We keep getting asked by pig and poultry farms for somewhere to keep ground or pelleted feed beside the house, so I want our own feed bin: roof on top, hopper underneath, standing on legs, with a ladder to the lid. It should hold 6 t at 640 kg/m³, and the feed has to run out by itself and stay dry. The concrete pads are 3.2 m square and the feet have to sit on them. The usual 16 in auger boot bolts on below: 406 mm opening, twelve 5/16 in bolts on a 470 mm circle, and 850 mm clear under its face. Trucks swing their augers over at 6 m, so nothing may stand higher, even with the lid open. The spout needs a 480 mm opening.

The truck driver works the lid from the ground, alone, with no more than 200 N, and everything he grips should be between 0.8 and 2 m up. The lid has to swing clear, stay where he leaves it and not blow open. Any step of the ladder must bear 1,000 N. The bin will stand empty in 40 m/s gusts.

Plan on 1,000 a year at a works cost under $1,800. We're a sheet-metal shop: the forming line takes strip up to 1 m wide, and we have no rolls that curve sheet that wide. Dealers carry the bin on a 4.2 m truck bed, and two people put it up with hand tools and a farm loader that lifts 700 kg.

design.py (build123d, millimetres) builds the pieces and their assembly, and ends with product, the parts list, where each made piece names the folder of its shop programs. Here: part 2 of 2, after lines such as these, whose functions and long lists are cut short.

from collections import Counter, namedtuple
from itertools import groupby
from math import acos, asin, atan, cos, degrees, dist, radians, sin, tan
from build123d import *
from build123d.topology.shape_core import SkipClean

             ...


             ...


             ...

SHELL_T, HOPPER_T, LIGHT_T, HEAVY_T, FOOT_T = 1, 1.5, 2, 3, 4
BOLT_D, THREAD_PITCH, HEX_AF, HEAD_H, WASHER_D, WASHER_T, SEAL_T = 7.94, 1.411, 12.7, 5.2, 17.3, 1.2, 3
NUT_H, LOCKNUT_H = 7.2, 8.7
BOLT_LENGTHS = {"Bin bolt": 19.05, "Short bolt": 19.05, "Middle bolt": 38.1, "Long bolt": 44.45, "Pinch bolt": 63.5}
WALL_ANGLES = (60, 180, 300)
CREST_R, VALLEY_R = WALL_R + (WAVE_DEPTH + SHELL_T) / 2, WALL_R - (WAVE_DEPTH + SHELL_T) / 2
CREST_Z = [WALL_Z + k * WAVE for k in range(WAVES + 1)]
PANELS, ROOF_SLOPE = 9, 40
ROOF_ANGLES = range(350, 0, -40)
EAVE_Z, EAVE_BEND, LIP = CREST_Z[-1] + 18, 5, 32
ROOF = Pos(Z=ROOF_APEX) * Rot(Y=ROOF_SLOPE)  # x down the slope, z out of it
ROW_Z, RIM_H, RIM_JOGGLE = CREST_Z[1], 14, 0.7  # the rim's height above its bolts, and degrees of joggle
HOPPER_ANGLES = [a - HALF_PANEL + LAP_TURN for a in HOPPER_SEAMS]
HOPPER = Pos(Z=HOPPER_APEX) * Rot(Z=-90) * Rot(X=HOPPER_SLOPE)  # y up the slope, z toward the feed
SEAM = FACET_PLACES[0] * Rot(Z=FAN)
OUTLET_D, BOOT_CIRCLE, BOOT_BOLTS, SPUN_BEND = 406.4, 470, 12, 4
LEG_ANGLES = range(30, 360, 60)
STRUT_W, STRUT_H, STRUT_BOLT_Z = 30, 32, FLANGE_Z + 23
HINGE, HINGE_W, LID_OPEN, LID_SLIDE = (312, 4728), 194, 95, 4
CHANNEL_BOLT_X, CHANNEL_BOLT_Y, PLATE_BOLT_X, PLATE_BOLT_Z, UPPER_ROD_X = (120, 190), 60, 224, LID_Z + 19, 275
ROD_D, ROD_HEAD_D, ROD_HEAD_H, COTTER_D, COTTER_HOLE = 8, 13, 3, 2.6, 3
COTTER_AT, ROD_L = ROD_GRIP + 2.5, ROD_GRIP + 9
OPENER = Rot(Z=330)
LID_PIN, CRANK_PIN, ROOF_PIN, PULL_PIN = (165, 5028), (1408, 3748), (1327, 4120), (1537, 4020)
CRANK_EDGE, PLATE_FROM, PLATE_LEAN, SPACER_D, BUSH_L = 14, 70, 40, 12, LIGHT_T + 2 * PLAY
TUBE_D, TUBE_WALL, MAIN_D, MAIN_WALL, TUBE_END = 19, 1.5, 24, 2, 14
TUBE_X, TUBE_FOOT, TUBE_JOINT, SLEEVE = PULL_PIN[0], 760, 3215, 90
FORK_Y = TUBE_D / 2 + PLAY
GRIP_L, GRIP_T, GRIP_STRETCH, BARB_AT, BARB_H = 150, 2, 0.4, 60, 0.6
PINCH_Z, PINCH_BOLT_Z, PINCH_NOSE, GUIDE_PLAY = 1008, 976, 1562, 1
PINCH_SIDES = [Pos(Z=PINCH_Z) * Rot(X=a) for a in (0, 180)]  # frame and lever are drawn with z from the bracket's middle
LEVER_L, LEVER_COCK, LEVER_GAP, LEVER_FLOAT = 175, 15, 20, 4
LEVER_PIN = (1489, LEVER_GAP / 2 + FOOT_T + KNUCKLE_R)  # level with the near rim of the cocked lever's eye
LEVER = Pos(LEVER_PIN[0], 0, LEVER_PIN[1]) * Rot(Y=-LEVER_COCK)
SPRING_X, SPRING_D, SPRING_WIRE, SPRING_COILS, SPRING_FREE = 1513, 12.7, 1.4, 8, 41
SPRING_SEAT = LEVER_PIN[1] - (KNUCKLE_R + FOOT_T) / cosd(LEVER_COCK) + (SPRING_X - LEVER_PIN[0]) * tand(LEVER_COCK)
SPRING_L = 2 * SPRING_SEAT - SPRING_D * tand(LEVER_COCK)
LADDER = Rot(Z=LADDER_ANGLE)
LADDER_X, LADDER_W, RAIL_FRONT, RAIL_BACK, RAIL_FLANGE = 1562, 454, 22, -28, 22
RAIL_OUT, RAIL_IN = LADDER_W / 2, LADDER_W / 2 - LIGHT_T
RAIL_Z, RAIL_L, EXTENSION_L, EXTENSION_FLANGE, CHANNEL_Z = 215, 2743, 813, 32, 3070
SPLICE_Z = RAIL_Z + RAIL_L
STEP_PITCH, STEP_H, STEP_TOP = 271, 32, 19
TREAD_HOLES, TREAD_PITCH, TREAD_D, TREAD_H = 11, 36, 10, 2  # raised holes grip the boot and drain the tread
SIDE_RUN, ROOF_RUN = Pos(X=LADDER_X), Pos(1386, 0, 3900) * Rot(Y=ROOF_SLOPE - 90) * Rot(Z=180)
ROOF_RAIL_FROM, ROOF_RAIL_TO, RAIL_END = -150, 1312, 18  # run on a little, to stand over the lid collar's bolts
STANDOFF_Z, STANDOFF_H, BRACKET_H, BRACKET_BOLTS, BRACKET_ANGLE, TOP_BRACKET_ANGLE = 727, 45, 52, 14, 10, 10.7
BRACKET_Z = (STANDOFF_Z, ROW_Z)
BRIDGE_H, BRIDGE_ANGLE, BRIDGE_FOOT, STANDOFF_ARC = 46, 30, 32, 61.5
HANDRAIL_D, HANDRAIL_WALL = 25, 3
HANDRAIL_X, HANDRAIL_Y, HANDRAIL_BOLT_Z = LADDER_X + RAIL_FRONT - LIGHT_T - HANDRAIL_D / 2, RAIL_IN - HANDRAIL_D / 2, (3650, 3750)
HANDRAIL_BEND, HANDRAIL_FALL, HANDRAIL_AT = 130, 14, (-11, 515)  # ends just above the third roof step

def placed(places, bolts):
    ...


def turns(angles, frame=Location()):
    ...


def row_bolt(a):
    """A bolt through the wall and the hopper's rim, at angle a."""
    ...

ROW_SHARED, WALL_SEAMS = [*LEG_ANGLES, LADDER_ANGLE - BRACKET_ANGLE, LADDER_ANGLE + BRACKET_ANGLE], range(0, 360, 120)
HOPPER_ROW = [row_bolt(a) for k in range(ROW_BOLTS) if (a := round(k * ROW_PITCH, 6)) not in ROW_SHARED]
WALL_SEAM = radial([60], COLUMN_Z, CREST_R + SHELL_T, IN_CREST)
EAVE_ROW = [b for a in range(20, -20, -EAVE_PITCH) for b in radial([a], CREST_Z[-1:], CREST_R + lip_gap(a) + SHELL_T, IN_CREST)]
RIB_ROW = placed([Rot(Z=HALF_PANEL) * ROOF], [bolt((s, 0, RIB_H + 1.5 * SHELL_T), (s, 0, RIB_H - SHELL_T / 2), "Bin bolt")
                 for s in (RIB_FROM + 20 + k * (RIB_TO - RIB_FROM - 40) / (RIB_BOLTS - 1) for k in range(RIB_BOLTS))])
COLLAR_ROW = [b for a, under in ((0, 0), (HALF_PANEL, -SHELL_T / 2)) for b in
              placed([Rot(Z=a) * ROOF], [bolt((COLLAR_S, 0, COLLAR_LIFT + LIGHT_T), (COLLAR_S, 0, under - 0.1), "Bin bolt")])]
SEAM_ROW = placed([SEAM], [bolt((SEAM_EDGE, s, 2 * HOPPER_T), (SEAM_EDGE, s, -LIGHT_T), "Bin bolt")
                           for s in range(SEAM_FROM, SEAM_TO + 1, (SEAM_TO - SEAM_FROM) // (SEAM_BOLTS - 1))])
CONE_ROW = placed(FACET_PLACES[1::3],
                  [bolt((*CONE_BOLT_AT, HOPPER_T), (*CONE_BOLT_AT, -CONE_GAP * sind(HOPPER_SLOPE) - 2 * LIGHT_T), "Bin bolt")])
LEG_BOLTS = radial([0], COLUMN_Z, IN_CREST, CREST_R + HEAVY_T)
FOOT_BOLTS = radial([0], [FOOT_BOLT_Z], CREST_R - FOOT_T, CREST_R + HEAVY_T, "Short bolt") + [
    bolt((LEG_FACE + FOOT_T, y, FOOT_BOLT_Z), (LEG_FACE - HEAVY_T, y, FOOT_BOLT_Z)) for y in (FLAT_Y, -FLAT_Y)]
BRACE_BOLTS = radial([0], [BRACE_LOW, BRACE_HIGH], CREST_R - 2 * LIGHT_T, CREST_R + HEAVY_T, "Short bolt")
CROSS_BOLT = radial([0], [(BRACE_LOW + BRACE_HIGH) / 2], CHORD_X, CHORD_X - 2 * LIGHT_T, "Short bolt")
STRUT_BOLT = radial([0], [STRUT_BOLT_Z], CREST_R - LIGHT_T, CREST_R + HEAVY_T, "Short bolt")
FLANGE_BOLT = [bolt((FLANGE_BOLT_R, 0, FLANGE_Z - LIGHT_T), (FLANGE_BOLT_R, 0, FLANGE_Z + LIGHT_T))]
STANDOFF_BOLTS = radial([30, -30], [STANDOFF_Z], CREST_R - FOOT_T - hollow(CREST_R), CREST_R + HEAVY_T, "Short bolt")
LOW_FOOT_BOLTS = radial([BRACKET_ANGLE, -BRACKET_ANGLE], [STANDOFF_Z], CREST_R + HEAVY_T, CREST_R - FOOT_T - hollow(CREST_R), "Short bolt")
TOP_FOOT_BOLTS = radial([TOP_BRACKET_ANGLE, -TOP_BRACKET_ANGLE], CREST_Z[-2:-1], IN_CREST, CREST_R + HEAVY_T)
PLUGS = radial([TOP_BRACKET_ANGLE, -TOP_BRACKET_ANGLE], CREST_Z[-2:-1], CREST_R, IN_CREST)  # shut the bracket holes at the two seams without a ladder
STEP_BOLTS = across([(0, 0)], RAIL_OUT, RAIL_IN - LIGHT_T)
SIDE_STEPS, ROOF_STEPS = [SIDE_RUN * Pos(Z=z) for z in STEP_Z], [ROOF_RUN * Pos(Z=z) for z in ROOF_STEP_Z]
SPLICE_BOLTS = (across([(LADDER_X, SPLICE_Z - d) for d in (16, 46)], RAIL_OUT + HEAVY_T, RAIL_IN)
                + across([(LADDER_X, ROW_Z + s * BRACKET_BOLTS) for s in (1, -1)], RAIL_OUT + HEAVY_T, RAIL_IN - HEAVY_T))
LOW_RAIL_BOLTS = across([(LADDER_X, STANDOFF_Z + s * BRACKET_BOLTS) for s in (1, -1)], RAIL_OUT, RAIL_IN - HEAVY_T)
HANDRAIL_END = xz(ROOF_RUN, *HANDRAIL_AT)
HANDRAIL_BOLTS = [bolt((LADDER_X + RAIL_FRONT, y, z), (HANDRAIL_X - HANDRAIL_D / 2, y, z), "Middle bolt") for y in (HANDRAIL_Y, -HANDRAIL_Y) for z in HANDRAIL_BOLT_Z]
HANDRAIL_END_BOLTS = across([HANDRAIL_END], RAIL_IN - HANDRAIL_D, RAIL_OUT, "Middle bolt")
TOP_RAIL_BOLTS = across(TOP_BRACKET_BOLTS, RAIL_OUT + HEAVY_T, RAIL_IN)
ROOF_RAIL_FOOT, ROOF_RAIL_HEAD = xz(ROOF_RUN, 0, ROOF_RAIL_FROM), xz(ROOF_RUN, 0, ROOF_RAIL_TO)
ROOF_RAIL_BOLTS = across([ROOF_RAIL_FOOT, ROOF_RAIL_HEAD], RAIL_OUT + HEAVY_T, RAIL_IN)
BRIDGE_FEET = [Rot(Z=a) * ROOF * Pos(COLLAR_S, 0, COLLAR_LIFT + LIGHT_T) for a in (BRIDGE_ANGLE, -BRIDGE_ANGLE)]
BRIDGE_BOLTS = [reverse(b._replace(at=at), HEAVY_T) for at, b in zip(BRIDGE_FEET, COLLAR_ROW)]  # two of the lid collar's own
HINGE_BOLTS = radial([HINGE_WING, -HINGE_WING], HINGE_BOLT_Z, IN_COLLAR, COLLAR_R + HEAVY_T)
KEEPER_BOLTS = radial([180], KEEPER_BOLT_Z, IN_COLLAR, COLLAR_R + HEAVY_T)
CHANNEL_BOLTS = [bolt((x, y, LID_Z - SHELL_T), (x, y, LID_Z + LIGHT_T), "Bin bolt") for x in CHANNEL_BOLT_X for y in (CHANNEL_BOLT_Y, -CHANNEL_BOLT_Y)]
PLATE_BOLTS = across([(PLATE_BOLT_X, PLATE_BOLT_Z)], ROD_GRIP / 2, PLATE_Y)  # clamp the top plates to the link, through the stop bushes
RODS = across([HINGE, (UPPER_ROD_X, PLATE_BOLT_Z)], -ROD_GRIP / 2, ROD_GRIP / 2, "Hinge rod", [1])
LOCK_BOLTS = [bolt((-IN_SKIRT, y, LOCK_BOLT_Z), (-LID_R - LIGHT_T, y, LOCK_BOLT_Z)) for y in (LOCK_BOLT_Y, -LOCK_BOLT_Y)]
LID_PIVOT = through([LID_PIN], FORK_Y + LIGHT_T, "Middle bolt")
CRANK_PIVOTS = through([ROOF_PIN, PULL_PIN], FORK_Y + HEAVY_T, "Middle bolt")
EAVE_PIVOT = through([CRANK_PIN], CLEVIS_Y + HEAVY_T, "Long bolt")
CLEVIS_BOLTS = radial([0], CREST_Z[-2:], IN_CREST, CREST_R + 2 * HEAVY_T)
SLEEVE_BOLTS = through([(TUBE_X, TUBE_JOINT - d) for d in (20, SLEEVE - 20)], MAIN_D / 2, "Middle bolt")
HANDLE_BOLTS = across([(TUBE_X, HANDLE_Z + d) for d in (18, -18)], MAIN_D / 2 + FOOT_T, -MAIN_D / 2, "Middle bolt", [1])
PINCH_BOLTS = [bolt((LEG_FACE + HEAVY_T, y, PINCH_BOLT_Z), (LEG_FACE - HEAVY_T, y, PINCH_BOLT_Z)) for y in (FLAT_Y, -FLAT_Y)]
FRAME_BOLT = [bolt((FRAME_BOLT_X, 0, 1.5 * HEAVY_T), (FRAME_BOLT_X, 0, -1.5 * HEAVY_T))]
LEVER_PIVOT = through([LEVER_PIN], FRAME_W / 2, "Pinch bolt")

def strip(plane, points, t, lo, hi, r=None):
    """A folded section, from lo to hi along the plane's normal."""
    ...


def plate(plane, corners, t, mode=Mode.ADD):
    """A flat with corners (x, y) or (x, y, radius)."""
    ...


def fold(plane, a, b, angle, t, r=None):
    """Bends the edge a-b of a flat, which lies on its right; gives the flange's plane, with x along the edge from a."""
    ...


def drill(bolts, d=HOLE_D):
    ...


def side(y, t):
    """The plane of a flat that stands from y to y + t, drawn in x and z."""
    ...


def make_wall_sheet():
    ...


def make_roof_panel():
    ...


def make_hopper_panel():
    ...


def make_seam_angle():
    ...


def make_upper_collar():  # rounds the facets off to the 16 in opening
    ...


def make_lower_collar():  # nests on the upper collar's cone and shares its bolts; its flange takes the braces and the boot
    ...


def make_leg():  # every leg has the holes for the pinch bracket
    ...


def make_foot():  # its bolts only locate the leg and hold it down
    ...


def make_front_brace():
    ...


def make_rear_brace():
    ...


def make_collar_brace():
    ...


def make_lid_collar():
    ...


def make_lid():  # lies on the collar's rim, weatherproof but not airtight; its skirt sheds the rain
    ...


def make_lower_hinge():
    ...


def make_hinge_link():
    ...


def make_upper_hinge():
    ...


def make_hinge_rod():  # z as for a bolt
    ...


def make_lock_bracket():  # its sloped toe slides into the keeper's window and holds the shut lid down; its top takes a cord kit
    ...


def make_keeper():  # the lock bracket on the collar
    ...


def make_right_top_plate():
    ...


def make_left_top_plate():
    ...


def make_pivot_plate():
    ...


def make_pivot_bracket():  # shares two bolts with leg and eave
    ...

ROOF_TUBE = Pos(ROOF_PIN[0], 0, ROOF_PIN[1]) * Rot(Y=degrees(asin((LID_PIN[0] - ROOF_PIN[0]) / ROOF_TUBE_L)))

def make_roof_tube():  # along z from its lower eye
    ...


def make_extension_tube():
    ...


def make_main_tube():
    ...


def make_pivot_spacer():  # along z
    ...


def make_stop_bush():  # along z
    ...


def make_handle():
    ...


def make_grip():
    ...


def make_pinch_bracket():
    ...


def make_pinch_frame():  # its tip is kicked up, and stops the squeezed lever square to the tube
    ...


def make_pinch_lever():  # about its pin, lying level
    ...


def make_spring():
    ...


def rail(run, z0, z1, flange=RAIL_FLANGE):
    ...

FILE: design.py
def make_right_rail():
    with BuildPart() as part:
        rail(SIDE_RUN, RAIL_Z, SPLICE_Z)
        drill(placed(SIDE_STEPS, STEP_BOLTS) + SPLICE_BOLTS + LOW_RAIL_BOLTS)
    return part.part


def make_right_extension():  # two wide flanges bear the handrail's sideways load
    back, top = RAIL_BACK - 2 * LIGHT_T, SPLICE_Z + EXTENSION_L
    with BuildPart() as part:
        rail(SIDE_RUN, SPLICE_Z, top, EXTENSION_FLANGE)
        strip(Plane(SIDE_RUN), [(0, RAIL_OUT), (back, RAIL_OUT), (back, RAIL_OUT - EXTENSION_FLANGE)], LIGHT_T, CHANNEL_Z, top)
        drill(placed(SIDE_STEPS, STEP_BOLTS) + SPLICE_BOLTS + TOP_RAIL_BOLTS + HANDRAIL_BOLTS)
    return part.part


def make_left_roof_rail():  # a Z: the top flange stiffens the span and is the climber's handhold
    back, ends = RAIL_BACK - LIGHT_T, (ROOF_RAIL_FROM - RAIL_END, ROOF_RAIL_TO + RAIL_END)
    with BuildPart() as part:
        rail(ROOF_RUN, *ends)
        strip(Plane(ROOF_RUN), [(0, RAIL_OUT), (back, RAIL_OUT), (back, RAIL_IN + RAIL_FLANGE)], LIGHT_T, *ends)
        drill(placed(ROOF_STEPS, STEP_BOLTS) + ROOF_RAIL_BOLTS + HANDRAIL_END_BOLTS)
    return part.part


def make_left_rail():
    return mirror(make_right_rail(), Plane.XZ)


def make_left_extension():
    return mirror(make_right_extension(), Plane.XZ)


def make_right_roof_rail():
    return mirror(make_left_roof_rail(), Plane.XZ)


def make_step():  # about its bolts; its side bears on the rails' flanges and keeps it from turning
    t, x, low = LIGHT_T, RAIL_FRONT - LIGHT_T, STEP_TOP - STEP_H
    with BuildPart() as part:
        strip(Plane.XZ, [(x, low), (x, STEP_TOP), (-x, STEP_TOP), (-x, low)], t, 3 * t - RAIL_IN, RAIL_IN - 3 * t)
        strip(Plane.YZ, [(RAIL_IN, low), (RAIL_IN, STEP_TOP), (-RAIL_IN, STEP_TOP), (-RAIL_IN, low)], t, 2.5 * t - x, x - 2.5 * t)
        with Locations((0, 0, STEP_TOP)), GridLocations(0, TREAD_PITCH, 1, TREAD_HOLES):
            Cylinder((TREAD_D + t) / 2, TREAD_H, align=(Align.CENTER, Align.CENTER, Align.MIN))
            Hole(TREAD_D / 2)
        drill(STEP_BOLTS)
    return part.part


def make_splice_plate():
    low, high = SPLICE_Z - 60, ROW_Z + BRACKET_BOLTS + 13
    with BuildPart() as part:
        plate(side(RAIL_OUT, HEAVY_T), [(LADDER_X + x, z, 5) for x, z in ((-18, low), (18, low), (18, high), (-18, high))], HEAVY_T)
        drill(SPLICE_BOLTS)
    return part.part


def wall_foot(angle, y, reach):
    """Plan of a bracket whose web stands at y, and whose foot is tangent to the crests at angle."""
    return [(reach, y), *[((CREST_R - v * sind(angle)) / cosd(angle), v) for v in (y, CREST_R * sind(angle) + 16)]][::-1]


def make_ladder_bracket():  # about its middle height; turned over for the left side
    with BuildPart() as part:
        strip(Plane.XY, wall_foot(BRACKET_ANGLE, RAIL_IN - HEAVY_T, LADDER_X + 15), HEAVY_T, -BRACKET_H / 2, BRACKET_H / 2)
        drill(placed([Pos(Z=-STANDOFF_Z)], LOW_FOOT_BOLTS + LOW_RAIL_BOLTS))
    return part.part


def make_right_top_bracket():
    low, high, root, front, (x, z) = CREST_Z[-2] - 18, EAVE_Z - LIP - 2, CREST_R - 3, LADDER_X + RAIL_FRONT - 2, ROOF_RAIL_FOOT
    toe = HANDRAIL_BOLT_Z[0] - 15
    with BuildPart() as part:
        strip(Plane.XY, wall_foot(TOP_BRACKET_ANGLE, RAIL_OUT, root), HEAVY_T, low, high)
        plate(side(RAIL_OUT, HEAVY_T), [(root, high), (root, low), (front - 40, toe, 10), (front, toe, 6), (front, SPLICE_Z + EXTENSION_L, 6),
                                        (x, z + 22, 15), (x - 45, EAVE_Z, 15), (root + 10, EAVE_Z, 6)], HEAVY_T)
        drill(TOP_FOOT_BOLTS + TOP_RAIL_BOLTS + ROOF_RAIL_BOLTS)
    return part.part


def make_left_top_bracket():
    return mirror(make_right_top_bracket(), Plane.XZ)

def make_lower_standoff():
    with BuildPart() as part:
        with BuildSketch(Plane(Rot(Z=-STANDOFF_ARC / 2) * Rot(X=90))), Locations((CREST_R - FOOT_T / 2, STANDOFF_Z)):
            Rectangle(FOOT_T, STANDOFF_H)
        revolve(revolution_arc=STANDOFF_ARC)
        drill(STANDOFF_BOLTS + LOW_FOOT_BOLTS)
    return part.part

def make_roof_standoff():  # stands square to the rails; its feet are bolted on the lid collar's flange
    t, y, top = HEAVY_T, RAIL_OUT + HEAVY_T, -14
    web, low, ear = Plane(ROOF_RUN).offset(ROOF_RAIL_TO + RAIL_END + t), top + BRIDGE_H, -2 * RAIL_END - t
    with BuildPart() as part:
        strip(Plane(web.origin, web.y_dir, web.x_dir), [(y, ear), (y, t), (-y, t), (-y, ear)], t, top, low)
        for foot in map(Plane, BRIDGE_FEET):
            seat, normal = web.to_local_coords(foot.origin), web.to_local_coords(web.origin + foot.z_dir)
            angle, up = degrees(acos(normal.Z)), Vector(normal.X, normal.Y).normalized()
            setback, along = 2 * t * tand(angle / 2), Vector(-up.Y, up.X) * BRIDGE_FOOT / 2
            heel = Vector(seat.X, seat.Y) + up * (seat.Z / tand(angle) + setback)
            a, b, toe = tuple(heel - along)[:2], tuple(heel + along)[:2], seat.Z / sind(angle) - setback + 13
            plate(web, [a, b, *[(low, v) for v in sorted(seat.Y * k for k in (0.85, 1.35))]], t)
            plate(fold(web, a, b, angle, t), [(0, 0), (BRIDGE_FOOT, 0), (BRIDGE_FOOT, toe, 8), (0, toe, 8)], t)
        drill(BRIDGE_BOLTS + ROOF_RAIL_BOLTS)
    return part.part


HANDRAIL = [(HANDRAIL_X, HANDRAIL_BOLT_Z[0] - 20), (HANDRAIL_X, HANDRAIL_END[1] + (HANDRAIL_X - HANDRAIL_END[0]) * tand(HANDRAIL_FALL)),
            (HANDRAIL_END[0] - TUBE_END * cosd(HANDRAIL_FALL), HANDRAIL_END[1] - TUBE_END * sind(HANDRAIL_FALL))]


def make_handrail():  # in the plane y = 0
    with BuildPart() as part:
        with BuildLine(Plane.XZ):
            FilletPolyline(HANDRAIL, radius=HANDRAIL_BEND)
        with BuildSketch(Plane.XY.offset(HANDRAIL[0][1])), Locations((HANDRAIL_X, 0)):
            Circle(HANDRAIL_D / 2)
            Circle(HANDRAIL_D / 2 - HANDRAIL_WALL, mode=Mode.SUBTRACT)
        sweep()
        drill(placed([Pos(Y=-HANDRAIL_Y)], HANDRAIL_BOLTS + HANDRAIL_END_BOLTS))
    return part.part


# ---------------------------------------------------------------- bought parts
def make_bolt(kind):
    washer = SEAL_T * (kind == "Bin bolt")
    with BuildPart() as part:
        with BuildSketch(Plane.XY.offset(washer)):
            RegularPolygon(HEX_AF / 2, 6, major_radius=False)
        extrude(amount=HEAD_H)
        if washer:
            Cylinder(WASHER_D / 2, washer, align=(Align.CENTER, Align.CENTER, Align.MIN))
        Cylinder(BOLT_D / 2, BOLT_LENGTHS[kind], align=(Align.CENTER, Align.CENTER, Align.MAX))
    return part.part


def make_nut(height, flange=0):  # from z = 0 down
    with BuildPart() as part:
        with BuildSketch():
            RegularPolygon(HEX_AF / 2, 6, major_radius=False)
        extrude(amount=-height)
        if flange:
            Cylinder(WASHER_D / 2, flange, align=(Align.CENTER, Align.CENTER, Align.MAX))
        Hole(BOLT_D / 2)
    return part.part


def make_cotter():  # along z, with its legs spread
    with BuildPart() as part:
        Cylinder(COTTER_D / 2, ROD_D + 4)
        with Locations(Pos(Z=ROD_D / 2 + 3.2) * Rot(Y=90)):
            Cylinder(3, COTTER_D)
            Hole(1.5)
        with Locations((0, 0, -ROD_D / 2 - 1.5)):
            Box(COTTER_D, 14, COTTER_D / 2)
    return part.part


if __name__ == "__main__":
    walls, roofs, hoppers, legs = turns(WALL_ANGLES), turns(ROOF_ANGLES), turns(HOPPER_ANGLES), turns(LEG_ANGLES)
    bays = turns(range(0, 360, 60))

    def clear_of(others, bolts):
        """Leaves out the bolts whose holes another piece's bolts take."""
        return [b for b in bolts if all((b.at.position - o.at.position).length > 15 for o in others)]

    clevis, bridge, pinches = placed([OPENER], CLEVIS_BOLTS), placed([LADDER], BRIDGE_BOLTS), [OPENER * p for p in PINCH_SIDES]
    fixings = {
        "hopper": placed(hoppers, SEAM_ROW + CONE_ROW),
        "wall": placed(walls, WALL_SEAM[1:]) + placed(turns([0, 120]), PLUGS),
        "hopper row": HOPPER_ROW,
        "legs": clear_of(clevis, placed(legs, LEG_BOLTS[1:])) + [row_bolt(a) for a in ROW_SHARED] + placed([LADDER], TOP_FOOT_BOLTS),
        "drip edge": placed(walls, WALL_SEAM[:1]),
        "leg ends": placed(legs, LEG_BOLTS[:1]),
        "roof": clear_of(bridge, placed(roofs, RIB_ROW + COLLAR_ROW)) + bridge,
        "eave": clear_of(clevis, placed(roofs, EAVE_ROW)),
        "clevis": clevis,
        "feet": placed(legs, FOOT_BOLTS),
        "braces": placed(legs, BRACE_BOLTS) + placed(bays, CROSS_BOLT),
        "struts": placed(legs, STRUT_BOLT),
        "flange": placed(legs, FLANGE_BOLT),
        "standoffs": placed([LADDER], STANDOFF_BOLTS + LOW_FOOT_BOLTS),
        "side steps": placed([LADDER * p for p in SIDE_STEPS], STEP_BOLTS),
        "roof steps": placed([LADDER * p for p in ROOF_STEPS], STEP_BOLTS),
        "ladder": placed([LADDER], SPLICE_BOLTS + LOW_RAIL_BOLTS + TOP_RAIL_BOLTS + ROOF_RAIL_BOLTS + HANDRAIL_END_BOLTS),
        "right handrail": placed([LADDER], HANDRAIL_BOLTS[:2]),
        "left handrail": placed([LADDER], HANDRAIL_BOLTS[2:]),
        "hinge": placed([OPENER], HINGE_BOLTS + KEEPER_BOLTS),
        "lid": placed([OPENER], CHANNEL_BOLTS + LOCK_BOLTS),
        "top plates": placed([OPENER], PLATE_BOLTS),
        "eave pivot": placed([OPENER], EAVE_PIVOT),
        "pinch": placed([OPENER], PINCH_BOLTS) + placed(pinches[:1], FRAME_BOLT),
        "levers": placed(pinches, LEVER_PIVOT),
        "tube": placed([OPENER], SLEEVE_BOLTS + HANDLE_BOLTS),
        "crank": placed([OPENER], CRANK_PIVOTS),
        "lid pivot": placed([OPENER], LID_PIVOT),
    }
    bolts = [b for stage in fixings.values() for b in stage]
    rods = [OPENER * b.at for b in RODS]

    def copies(piece, places): return [p * piece for p in places]
    def heads(kind): return copies(make_bolt(kind), [b.at for b in bolts if b.kind == kind])
    def nuts(piece, shell): return copies(piece, [b.at * Pos(Z=-b.grip) for b in bolts if (b.kind == "Bin bolt") == shell])

    assembly = Compound(children=[
        *copies(make_wall_sheet(), walls),  # Wall sheet
        *copies(make_roof_panel(), roofs),  # Roof panel
        *copies(make_hopper_panel(), hoppers),  # Hopper panel
        *copies(make_seam_angle(), hoppers),  # Seam angle
        make_upper_collar(),  # Upper collar-1
        make_lower_collar(),  # Lower collar-1
        *copies(make_leg(), legs),  # Leg
        *copies(make_foot(), legs),  # Foot
        *copies(make_front_brace(), bays),  # Front brace
        *copies(make_rear_brace(), bays),  # Rear brace
        *copies(make_collar_brace(), legs),  # Collar brace
        make_lid_collar(),  # Lid collar-1
        OPENER * make_lid(),  # Lid-1
        OPENER * make_lower_hinge(),  # Lower hinge-1
        OPENER * make_hinge_link(),  # Hinge link-1
        OPENER * make_upper_hinge(),  # Upper hinge-1
        *copies(make_hinge_rod(), rods),  # Hinge rod
        *copies(make_cotter(), [p * Pos(Z=-COTTER_AT) * Rot(Y=90) for p in rods]),  # Cotter pin
        OPENER * make_lock_bracket(),  # Lock bracket-1
        OPENER * make_keeper(),  # Keeper-1
        OPENER * make_right_top_plate(),  # Right top plate-1
        OPENER * make_left_top_plate(),  # Left top plate-1
        *copies(make_stop_bush(), [OPENER * b.at * Pos(Z=-HEAVY_T - BUSH_L / 2) for b in PLATE_BOLTS]),  # Stop bush
        OPENER * make_pivot_bracket(),  # Pivot bracket-1
        *copies(make_pivot_plate(), [OPENER * Pos(Y=y) for y in (FORK_Y, -FORK_Y - HEAVY_T)]),  # Pivot plate
        OPENER * Pos(CRANK_PIN[0], 0, CRANK_PIN[1]) * Rot(X=90) * make_pivot_spacer(),  # Pivot spacer-1
        OPENER * ROOF_TUBE * make_roof_tube(),  # Roof tube-1
        OPENER * make_extension_tube(),  # Extension tube-1
        OPENER * make_main_tube(),  # Main tube-1
        OPENER * make_handle(),  # Handle-1
        OPENER * make_grip(),  # Grip-1
        OPENER * make_pinch_bracket(),  # Pinch bracket-1
        *copies(make_pinch_frame(), pinches),  # Pinch frame
        *copies(make_pinch_lever(), [p * LEVER for p in pinches]),  # Pinch lever
        OPENER * Pos(SPRING_X, 0, PINCH_Z - SPRING_L / 2) * make_spring(),  # Spring-1
        LADDER * make_right_rail(),  # Right rail-1
        LADDER * make_left_rail(),  # Left rail-1
        LADDER * make_right_extension(),  # Right extension-1
        LADDER * make_left_extension(),  # Left extension-1
        LADDER * make_right_roof_rail(),  # Right roof rail-1
        LADDER * make_left_roof_rail(),  # Left roof rail-1
        *copies(make_step(), [LADDER * p for p in SIDE_STEPS + ROOF_STEPS]),  # Step
        *copies(make_splice_plate(), [LADDER, LADDER * Pos(Y=-LADDER_W - HEAVY_T)]),  # Splice plate
        *copies(make_ladder_bracket(), [LADDER * Pos(Z=z) * Rot(X=a) for z in BRACKET_Z for a in (0, 180)]),  # Ladder bracket
        LADDER * make_right_top_bracket(),  # Right top bracket-1
        LADDER * make_left_top_bracket(),  # Left top bracket-1
        LADDER * make_lower_standoff(),  # Lower standoff-1
        LADDER * make_roof_standoff(),  # Roof standoff-1
        *copies(make_handrail(), [LADDER * Pos(Y=y) for y in (HANDRAIL_Y, -HANDRAIL_Y)]),  # Handrail
        *heads("Bin bolt"),  # Bin bolt
        *heads("Short bolt"),  # Short bolt
        *heads("Middle bolt"),  # Middle bolt
        *heads("Long bolt"),  # Long bolt
        *heads("Pinch bolt"),  # Pinch bolt
        *nuts(make_nut(NUT_H, WASHER_T), True),  # Flange nut
        *nuts(make_nut(LOCKNUT_H), False),  # Locknut
    ])

    # Each stage's bolts and nuts by name, with the way that the bolt comes from
    named, count = {}, Counter()
    for stage, group in fixings.items():
        for b in group:
            kinds = (b.kind, "Flange nut" if b.kind == "Bin bolt" else "Locknut")
            count.update(kinds)
            named.setdefault(stage, []).append((*[f"{k}-{count[k]}" for k in kinds], tuple(round(v, 6) for v in Plane(b.at).z_dir), BOLT_LENGTHS[b.kind]))

    def hardware(*stages): return [name for stage in stages for pair in named[stage] for name in pair[:2]]
    def some(name, numbers): return [f"{name}-{k}" for k in numbers]
    def way(frame, *v): return list((frame * Pos(v)).position - frame.position)
    def spot(x, z): return list((OPENER * Pos(x, 0, z)).position)
    def put(names, frame, v, travel): return {"put": names.split(", ") if isinstance(names, str) else names, "from": way(frame, *v), "travel": travel}
    def each(name, frames, v, travel): return [put(f"{name}-{k + 1}", f, v, travel) for k, f in enumerate(frames)]

    def fasten(stage, rows=False, reach=2, back=18, then=None, nut_first=False):
        """Bolt, then nut; with rows, all that point one way at once. The bolt starts reach away; the nut, taken off, goes back and then aside."""
        steps = []
        for row in [list(g) for _, g in groupby(named[stage], lambda pair: pair[2 if rows else 0])]:
            v, length = row[0][2:]
            path = [[-c * back for c in v]] + [then] * bool(then)
            pair = [{"put": [p[0] for p in row], "from": v, "travel": length + reach}, {"put": [p[1] for p in row], "path": path}]
            steps += pair[::-1] if nut_first else pair
        return steps

    def last_panel(name, frame, slope, angle):
        """The last panel of a ring is swung in about its middle line, under one neighbour and over the other."""
        return {"put": [name], "turn": {"at": list(slope.position), "axis": way(frame, *slope.direction), "angle": angle}, "from": way(frame, 1, 0, 0), "travel": 1500}

    def collar_brace(name, leg):
        """It comes up beside the flange, goes out to its leg and swings onto the flange."""
        return {"put": [name], "turn": {"at": way(leg, CREST_R, -STRUT_W / 2, 0), "axis": UP, "angle": 13}, "path": [way(leg, -60, 0, 0), [0, 0, -400]]}

    INSIDE = 1120  # from the wall to under the fill opening
    WORLD, OUT, IN, LEFT, RIGHT, UP, DOWN = Location(), (1, 0, 0), (-1, 0, 0), (0, -1, 0), (0, 1, 0), (0, 0, 1), (0, 0, -1)
    order = [  # the bin is really built lying on its side and stood up last; here it is upright throughout
        *each("Hopper panel", hoppers[:-1], OUT, 100), last_panel(f"Hopper panel-{PANELS}", hoppers[-1], HOPPER.y_axis, -45),
        *each("Seam angle", [f * SEAM for f in hoppers], DOWN, 60), put("Upper collar-1", WORLD, DOWN, 100), put("Lower collar-1", WORLD, DOWN, 100), *fasten("hopper", True),
        *each("Wall sheet", walls[:-1], OUT, 40)[::-1],  # closed round the rim; the first two are eased off for the last lap
        put("Wall sheet-3", walls[2], OUT, 100) | {"aside": {f"Wall sheet-{k + 1}": way(walls[k], 60, 0, 0) for k in (0, 1)}},
        *fasten("wall", True), *fasten("drip edge", back=2, then=[0, 0, -80], nut_first=True), *fasten("hopper row"),
        *each("Leg", legs, OUT, 10), put([*some("Ladder bracket", (3, 4)), "Right top bracket-1", "Left top bracket-1"], LADDER, OUT, 60),
        *fasten("legs", True, reach=25), *fasten("leg ends"),
        put(some("Foot", range(1, 7)), WORLD, DOWN, 70), *fasten("feet"),
        *each("Front brace", bays, IN, 100), *each("Rear brace", bays, IN, 100), *fasten("braces", reach=25),
        *[collar_brace(f"Collar brace-{k + 1}", f) for k, f in enumerate(legs)], *fasten("struts", reach=480), *fasten("flange", back=60),

        {"group": "roof", "steps": [*each("Roof panel", roofs[:-1], UP, 100), last_panel(f"Roof panel-{PANELS}", roofs[-1], ROOF.x_axis, 45),
                                    put("Lid collar-1", WORLD, UP, 60), put("Roof standoff-1", WORLD, UP, 200), *fasten("roof", True)]},
        put("@roof", WORLD, UP, 60), *fasten("eave", back=INSIDE), put("Pivot bracket-1", OPENER, OUT, 80), *fasten("clevis", True, reach=INSIDE),

        put("Lower standoff-1", LADDER, IN, 60), put(some("Ladder bracket", (1, 2)), LADDER, OUT, 60), *fasten("standoffs"),
        {"group": "side ladder", "steps": [{"put": ["Right rail-1"]}, put("Right extension-1", LADDER, UP, 50), put(some("Step", range(1, 14)), LADDER, LEFT, 50),
                                           put("Left rail-1", LADDER, LEFT, 50), put("Left extension-1", LADDER, LEFT, 50), *fasten("side steps", then=[0, 0, -40])]},
        put("@side ladder", LADDER, OUT, 100), put("Splice plate-1", LADDER, RIGHT, 20), put("Splice plate-2", LADDER, LEFT, 20),
        {"group": "roof ladder", "steps": [{"put": ["Right roof rail-1"]}, put(some("Step", range(14, 19)), LADDER, LEFT, 50), put("Left roof rail-1", LADDER, LEFT, 50),
                                           *fasten("roof steps", then=way(LADDER * ROOF_RUN, 0, 0, -40))]},
        put("@roof ladder", LADDER * ROOF_RUN, IN, 200), put(some("Handrail", (1, 2)), LADDER, UP, 150), *fasten("ladder"),
        *fasten("right handrail", back=13, then=way(LADDER, 0, -60, 0)), *fasten("left handrail", back=13, then=way(LADDER, 0, 60, 0)),
        put("Lower hinge-1", OPENER, OUT, 60), put("Keeper-1", OPENER, IN, 60), *fasten("hinge", reach=200),
        {"group": "lid", "steps": [{"put": ["Lid-1"]}, put("Upper hinge-1", OPENER, UP, 20), put("Lock bracket-1", OPENER, IN, 50), *fasten("lid"),
                                   put("Right top plate-1, Left top plate-1", OPENER, UP, 50), put("Stop bush-1", OPENER, RIGHT, 10), put("Stop bush-2", OPENER, LEFT, 10),
                                   put("Hinge link-1", OPENER, OUT, 120), *fasten("top plates", back=12, then=way(OPENER, -200, 0, 0)),
                                   put("Hinge rod-2", OPENER, LEFT, ROD_L + 5), put("Cotter pin-2", rods[1], OUT, 20)]},
        {"put": ["@lid"], "path": [way(OPENER, 10, 0, 0), [0, 0, 200]]}, put("Hinge rod-1", OPENER, LEFT, ROD_L + 5), put("Cotter pin-1", rods[0], OUT, 20),
        put(some("Pivot plate", (1, 2)), OPENER, OUT, 80), put("Pivot spacer-1", OPENER, OUT, 60), *fasten("eave pivot"),
        put("Pinch bracket-1", OPENER, OUT, 30), *each("Pinch frame", pinches, UP, 60), *fasten("pinch"),
        put("Spring-1", OPENER, UP, 60), *each("Pinch lever", pinches, UP, 60), *fasten("levers"),
        put("Main tube-1", OPENER, UP, 320), put("Extension tube-1", OPENER, UP, SLEEVE + 10), put("Handle-1", OPENER, RIGHT, 20), put("Grip-1", OPENER, OUT, GRIP_L + 5), *fasten("tube"),
        put("Roof tube-1", OPENER, UP, 80), *fasten("crank"), *fasten("lid pivot"),
    ]

    finishes = {
        "zinc steel": "Wall sheet, Roof panel, Hopper panel, Seam angle, Upper collar, Lower collar, Leg, Foot, Front brace, Rear brace, Collar brace, "
                      "Lid collar, Lid, Lower hinge, Hinge link, Upper hinge, Hinge rod, Lock bracket, Keeper, Stop bush, Pivot spacer",
        "#18c818 paint": "Right top plate, Left top plate, Pivot bracket, Pivot plate, Roof tube, Extension tube, Main tube, Handle, Pinch bracket, Pinch frame, Pinch lever",
        "black paint": "Right rail, Left rail, Right extension, Left extension, Right roof rail, Left roof rail, Step, Splice plate, Ladder bracket, "
                       "Right top bracket, Left top bracket, Lower standoff, Roof standoff, Handrail",
        "stainless steel": "Spring",
    }
    stock = (dict.fromkeys(["Hinge rod", "Stop bush", "Pivot spacer", "Roof tube", "Extension tube"], "mild steel S235")
             | dict.fromkeys(["Main tube", "Handrail"], "structural steel S355") | {"Spring": "stainless steel 304"})

    def threaded(name, male, length):
        return {"bought": name, "material": "steel", "finish": "zinc steel", "threads": [{"male": male, "d": BOLT_D, "pitch": THREAD_PITCH, "from": [0, 0, 0], "to": [0, 0, -length]}]}

    AXIS = way(OPENER, *RIGHT)
    LEVERS = [("upper lever", 1, 1), ("lower lever", 2, -1)]  # body and joint, copy, side
    SQUEEZED, LET_GO = ({name: angle for name, _, _ in LEVERS} for angle in (LEVER_COCK, 0))
    product = {
        "name": "9 ft bulk feed bin",
        "yearly": 1000,
        "pieces": {
            **{name: {"folder": name.lower().replace(" ", "_"), "material": stock.get(name, "galvanised steel DX51D"), "finish": finish}
               for finish, names in finishes.items() for name in names.split(", ")},
            **{kind: threaded(name, True, BOLT_LENGTHS[kind]) for kind, name in {
                "Bin bolt": "grade 5 hex bin bolt 5/16-18 x 3/4 with sealing washer", "Short bolt": "grade 5 hex bolt 5/16-18 x 3/4", "Middle bolt": "grade 5 hex bolt 5/16-18 x 1-1/2",
                "Long bolt": "grade 5 hex bolt 5/16-18 x 1-3/4", "Pinch bolt": "grade 5 hex bolt 5/16-18 x 2-1/2"}.items()},
            "Flange nut": threaded("serrated flange nut 5/16-18", False, NUT_H),
            "Locknut": threaded("nylon-insert locknut 5/16-18", False, LOCKNUT_H),
            "Cotter pin": {"bought": "cotter pin 7/64 x 3/4", "material": "steel", "finish": "zinc steel", "set": True},
            "Grip": {"bought": "soft push-on grip for flat bar 32 x 4", "material": "TPE", "finish": "#18c818 plastic", "grams": 30},
        },
        "bodies": {
            "frame": [],
            "hinge link": ["Hinge link-1", "Right top plate-1", "Left top plate-1", "Stop bush-1", "Stop bush-2", "Hinge rod-2", "Cotter pin-2", *hardware("top plates", "lid pivot")],
            "lid": ["Lid-1", "Upper hinge-1", "Lock bracket-1", *hardware("lid")],
            "crank": ["Pivot plate-1", "Pivot plate-2", *hardware("crank")],
            "roof tube": ["Roof tube-1"],
            "pull tube": ["Extension tube-1", "Main tube-1", "Handle-1", "Grip-1", *hardware("tube")],
            **{name: [f"Pinch lever-{k}"] for name, k, _ in LEVERS},
        },
        "joins": [["Grip-1", "Handle-1", "press"]],  # stretched on, over the barbs
        "joints": [
            *[{"name": name, "type": "hinge", "on": "frame", "moves": name, "at": spot(LEVER_PIN[0], PINCH_Z + s * LEVER_PIN[1]), "axis": way(OPENER, 0, s, 0),
               "range": [0, LEVER_COCK]} for name, _, s in LEVERS],
            # The hand drives the lid through handle, tube and crank; the lower lever holds it against opening, the upper one against shutting
            {"name": "lid", "type": "hinge", "on": "frame", "moves": "hinge link", "at": spot(*HINGE), "axis": AXIS, "range": [0, LID_OPEN],
             "after": SQUEEZED, "holds_by": ["Pinch lever-2", "Main tube-1"]},
            {"name": "settle", "type": "hinge", "on": "hinge link", "moves": "lid", "at": spot(UPPER_ROD_X, PLATE_BOLT_Z), "axis": AXIS, "range": [-LID_SLIDE, 0]},
            {"name": "crank", "type": "hinge", "on": "frame", "moves": "crank", "at": spot(*CRANK_PIN), "axis": AXIS},
            {"name": "link", "type": "hinge", "on": "crank", "moves": "roof tube", "at": spot(*ROOF_PIN), "axis": AXIS},
            {"name": "pull", "type": "hinge", "on": "crank", "moves": "pull tube", "at": spot(*PULL_PIN), "axis": AXIS},
        ],
        "loops": [{"between": ["roof tube", "hinge link"], "at": spot(*LID_PIN), "axis": AXIS},
                  {"between": ["pull tube", "frame"], "type": "slot", "at": spot(TUBE_X, PINCH_Z), "axis": AXIS, "along": UP}],  # the tube slides and leans in a round hole
        "stops": [{"joint": "lid", "at": 0, "between": ["Lid-1", "Lid collar-1"]}, {"joint": "lid", "at": LID_OPEN, "between": ["Hinge link-1", "Lower hinge-1"]},
                  {"joint": "settle", "at": -LID_SLIDE, "between": ["Stop bush-1", "Upper hinge-1"]},
                  *[{"joint": name, "at": at, "between": [f"Pinch lever-{k}", other]} for name, k, _ in LEVERS for at, other in ((0, "Main tube-1"), (LEVER_COCK, f"Pinch frame-{k}"))]],
        "followers": [{"joint": "settle", "between": ["Lid-1", "Lid collar-1"], "toward": -1}],  # the lid lies on the rim until the stop bushes lift it
        "springs": [{"copy": "Spring-1", "from": ["lower lever", spot(SPRING_X, PINCH_Z - SPRING_SEAT)], "to": ["upper lever", spot(SPRING_X, PINCH_Z + SPRING_SEAT)]}],
        "carries": [{"on": some("Hopper panel", range(1, PANELS + 1)), "newtons": 74000},
                    *[{"on": [step], "newtons": 1100} for step in some("Step", (7, 16, 18))]],  # a climber, on the side or on the roof
        "stands": False, "mounted": some("Foot", range(1, 7)),
        "spec": {"size": [None, None, 5050], "grams": 560000, "mates": [["Lower collar-1", f"PCD {BOOT_CIRCLE}"]]},
        "order": order,
        "show": [{"move": SQUEEZED, "seconds": 0.5}, {"move": {"lid": LID_OPEN}, "seconds": 2.5}, {"move": {"lid": 0}, "seconds": 2.5}, {"move": LET_GO, "seconds": 0.5}],
    }
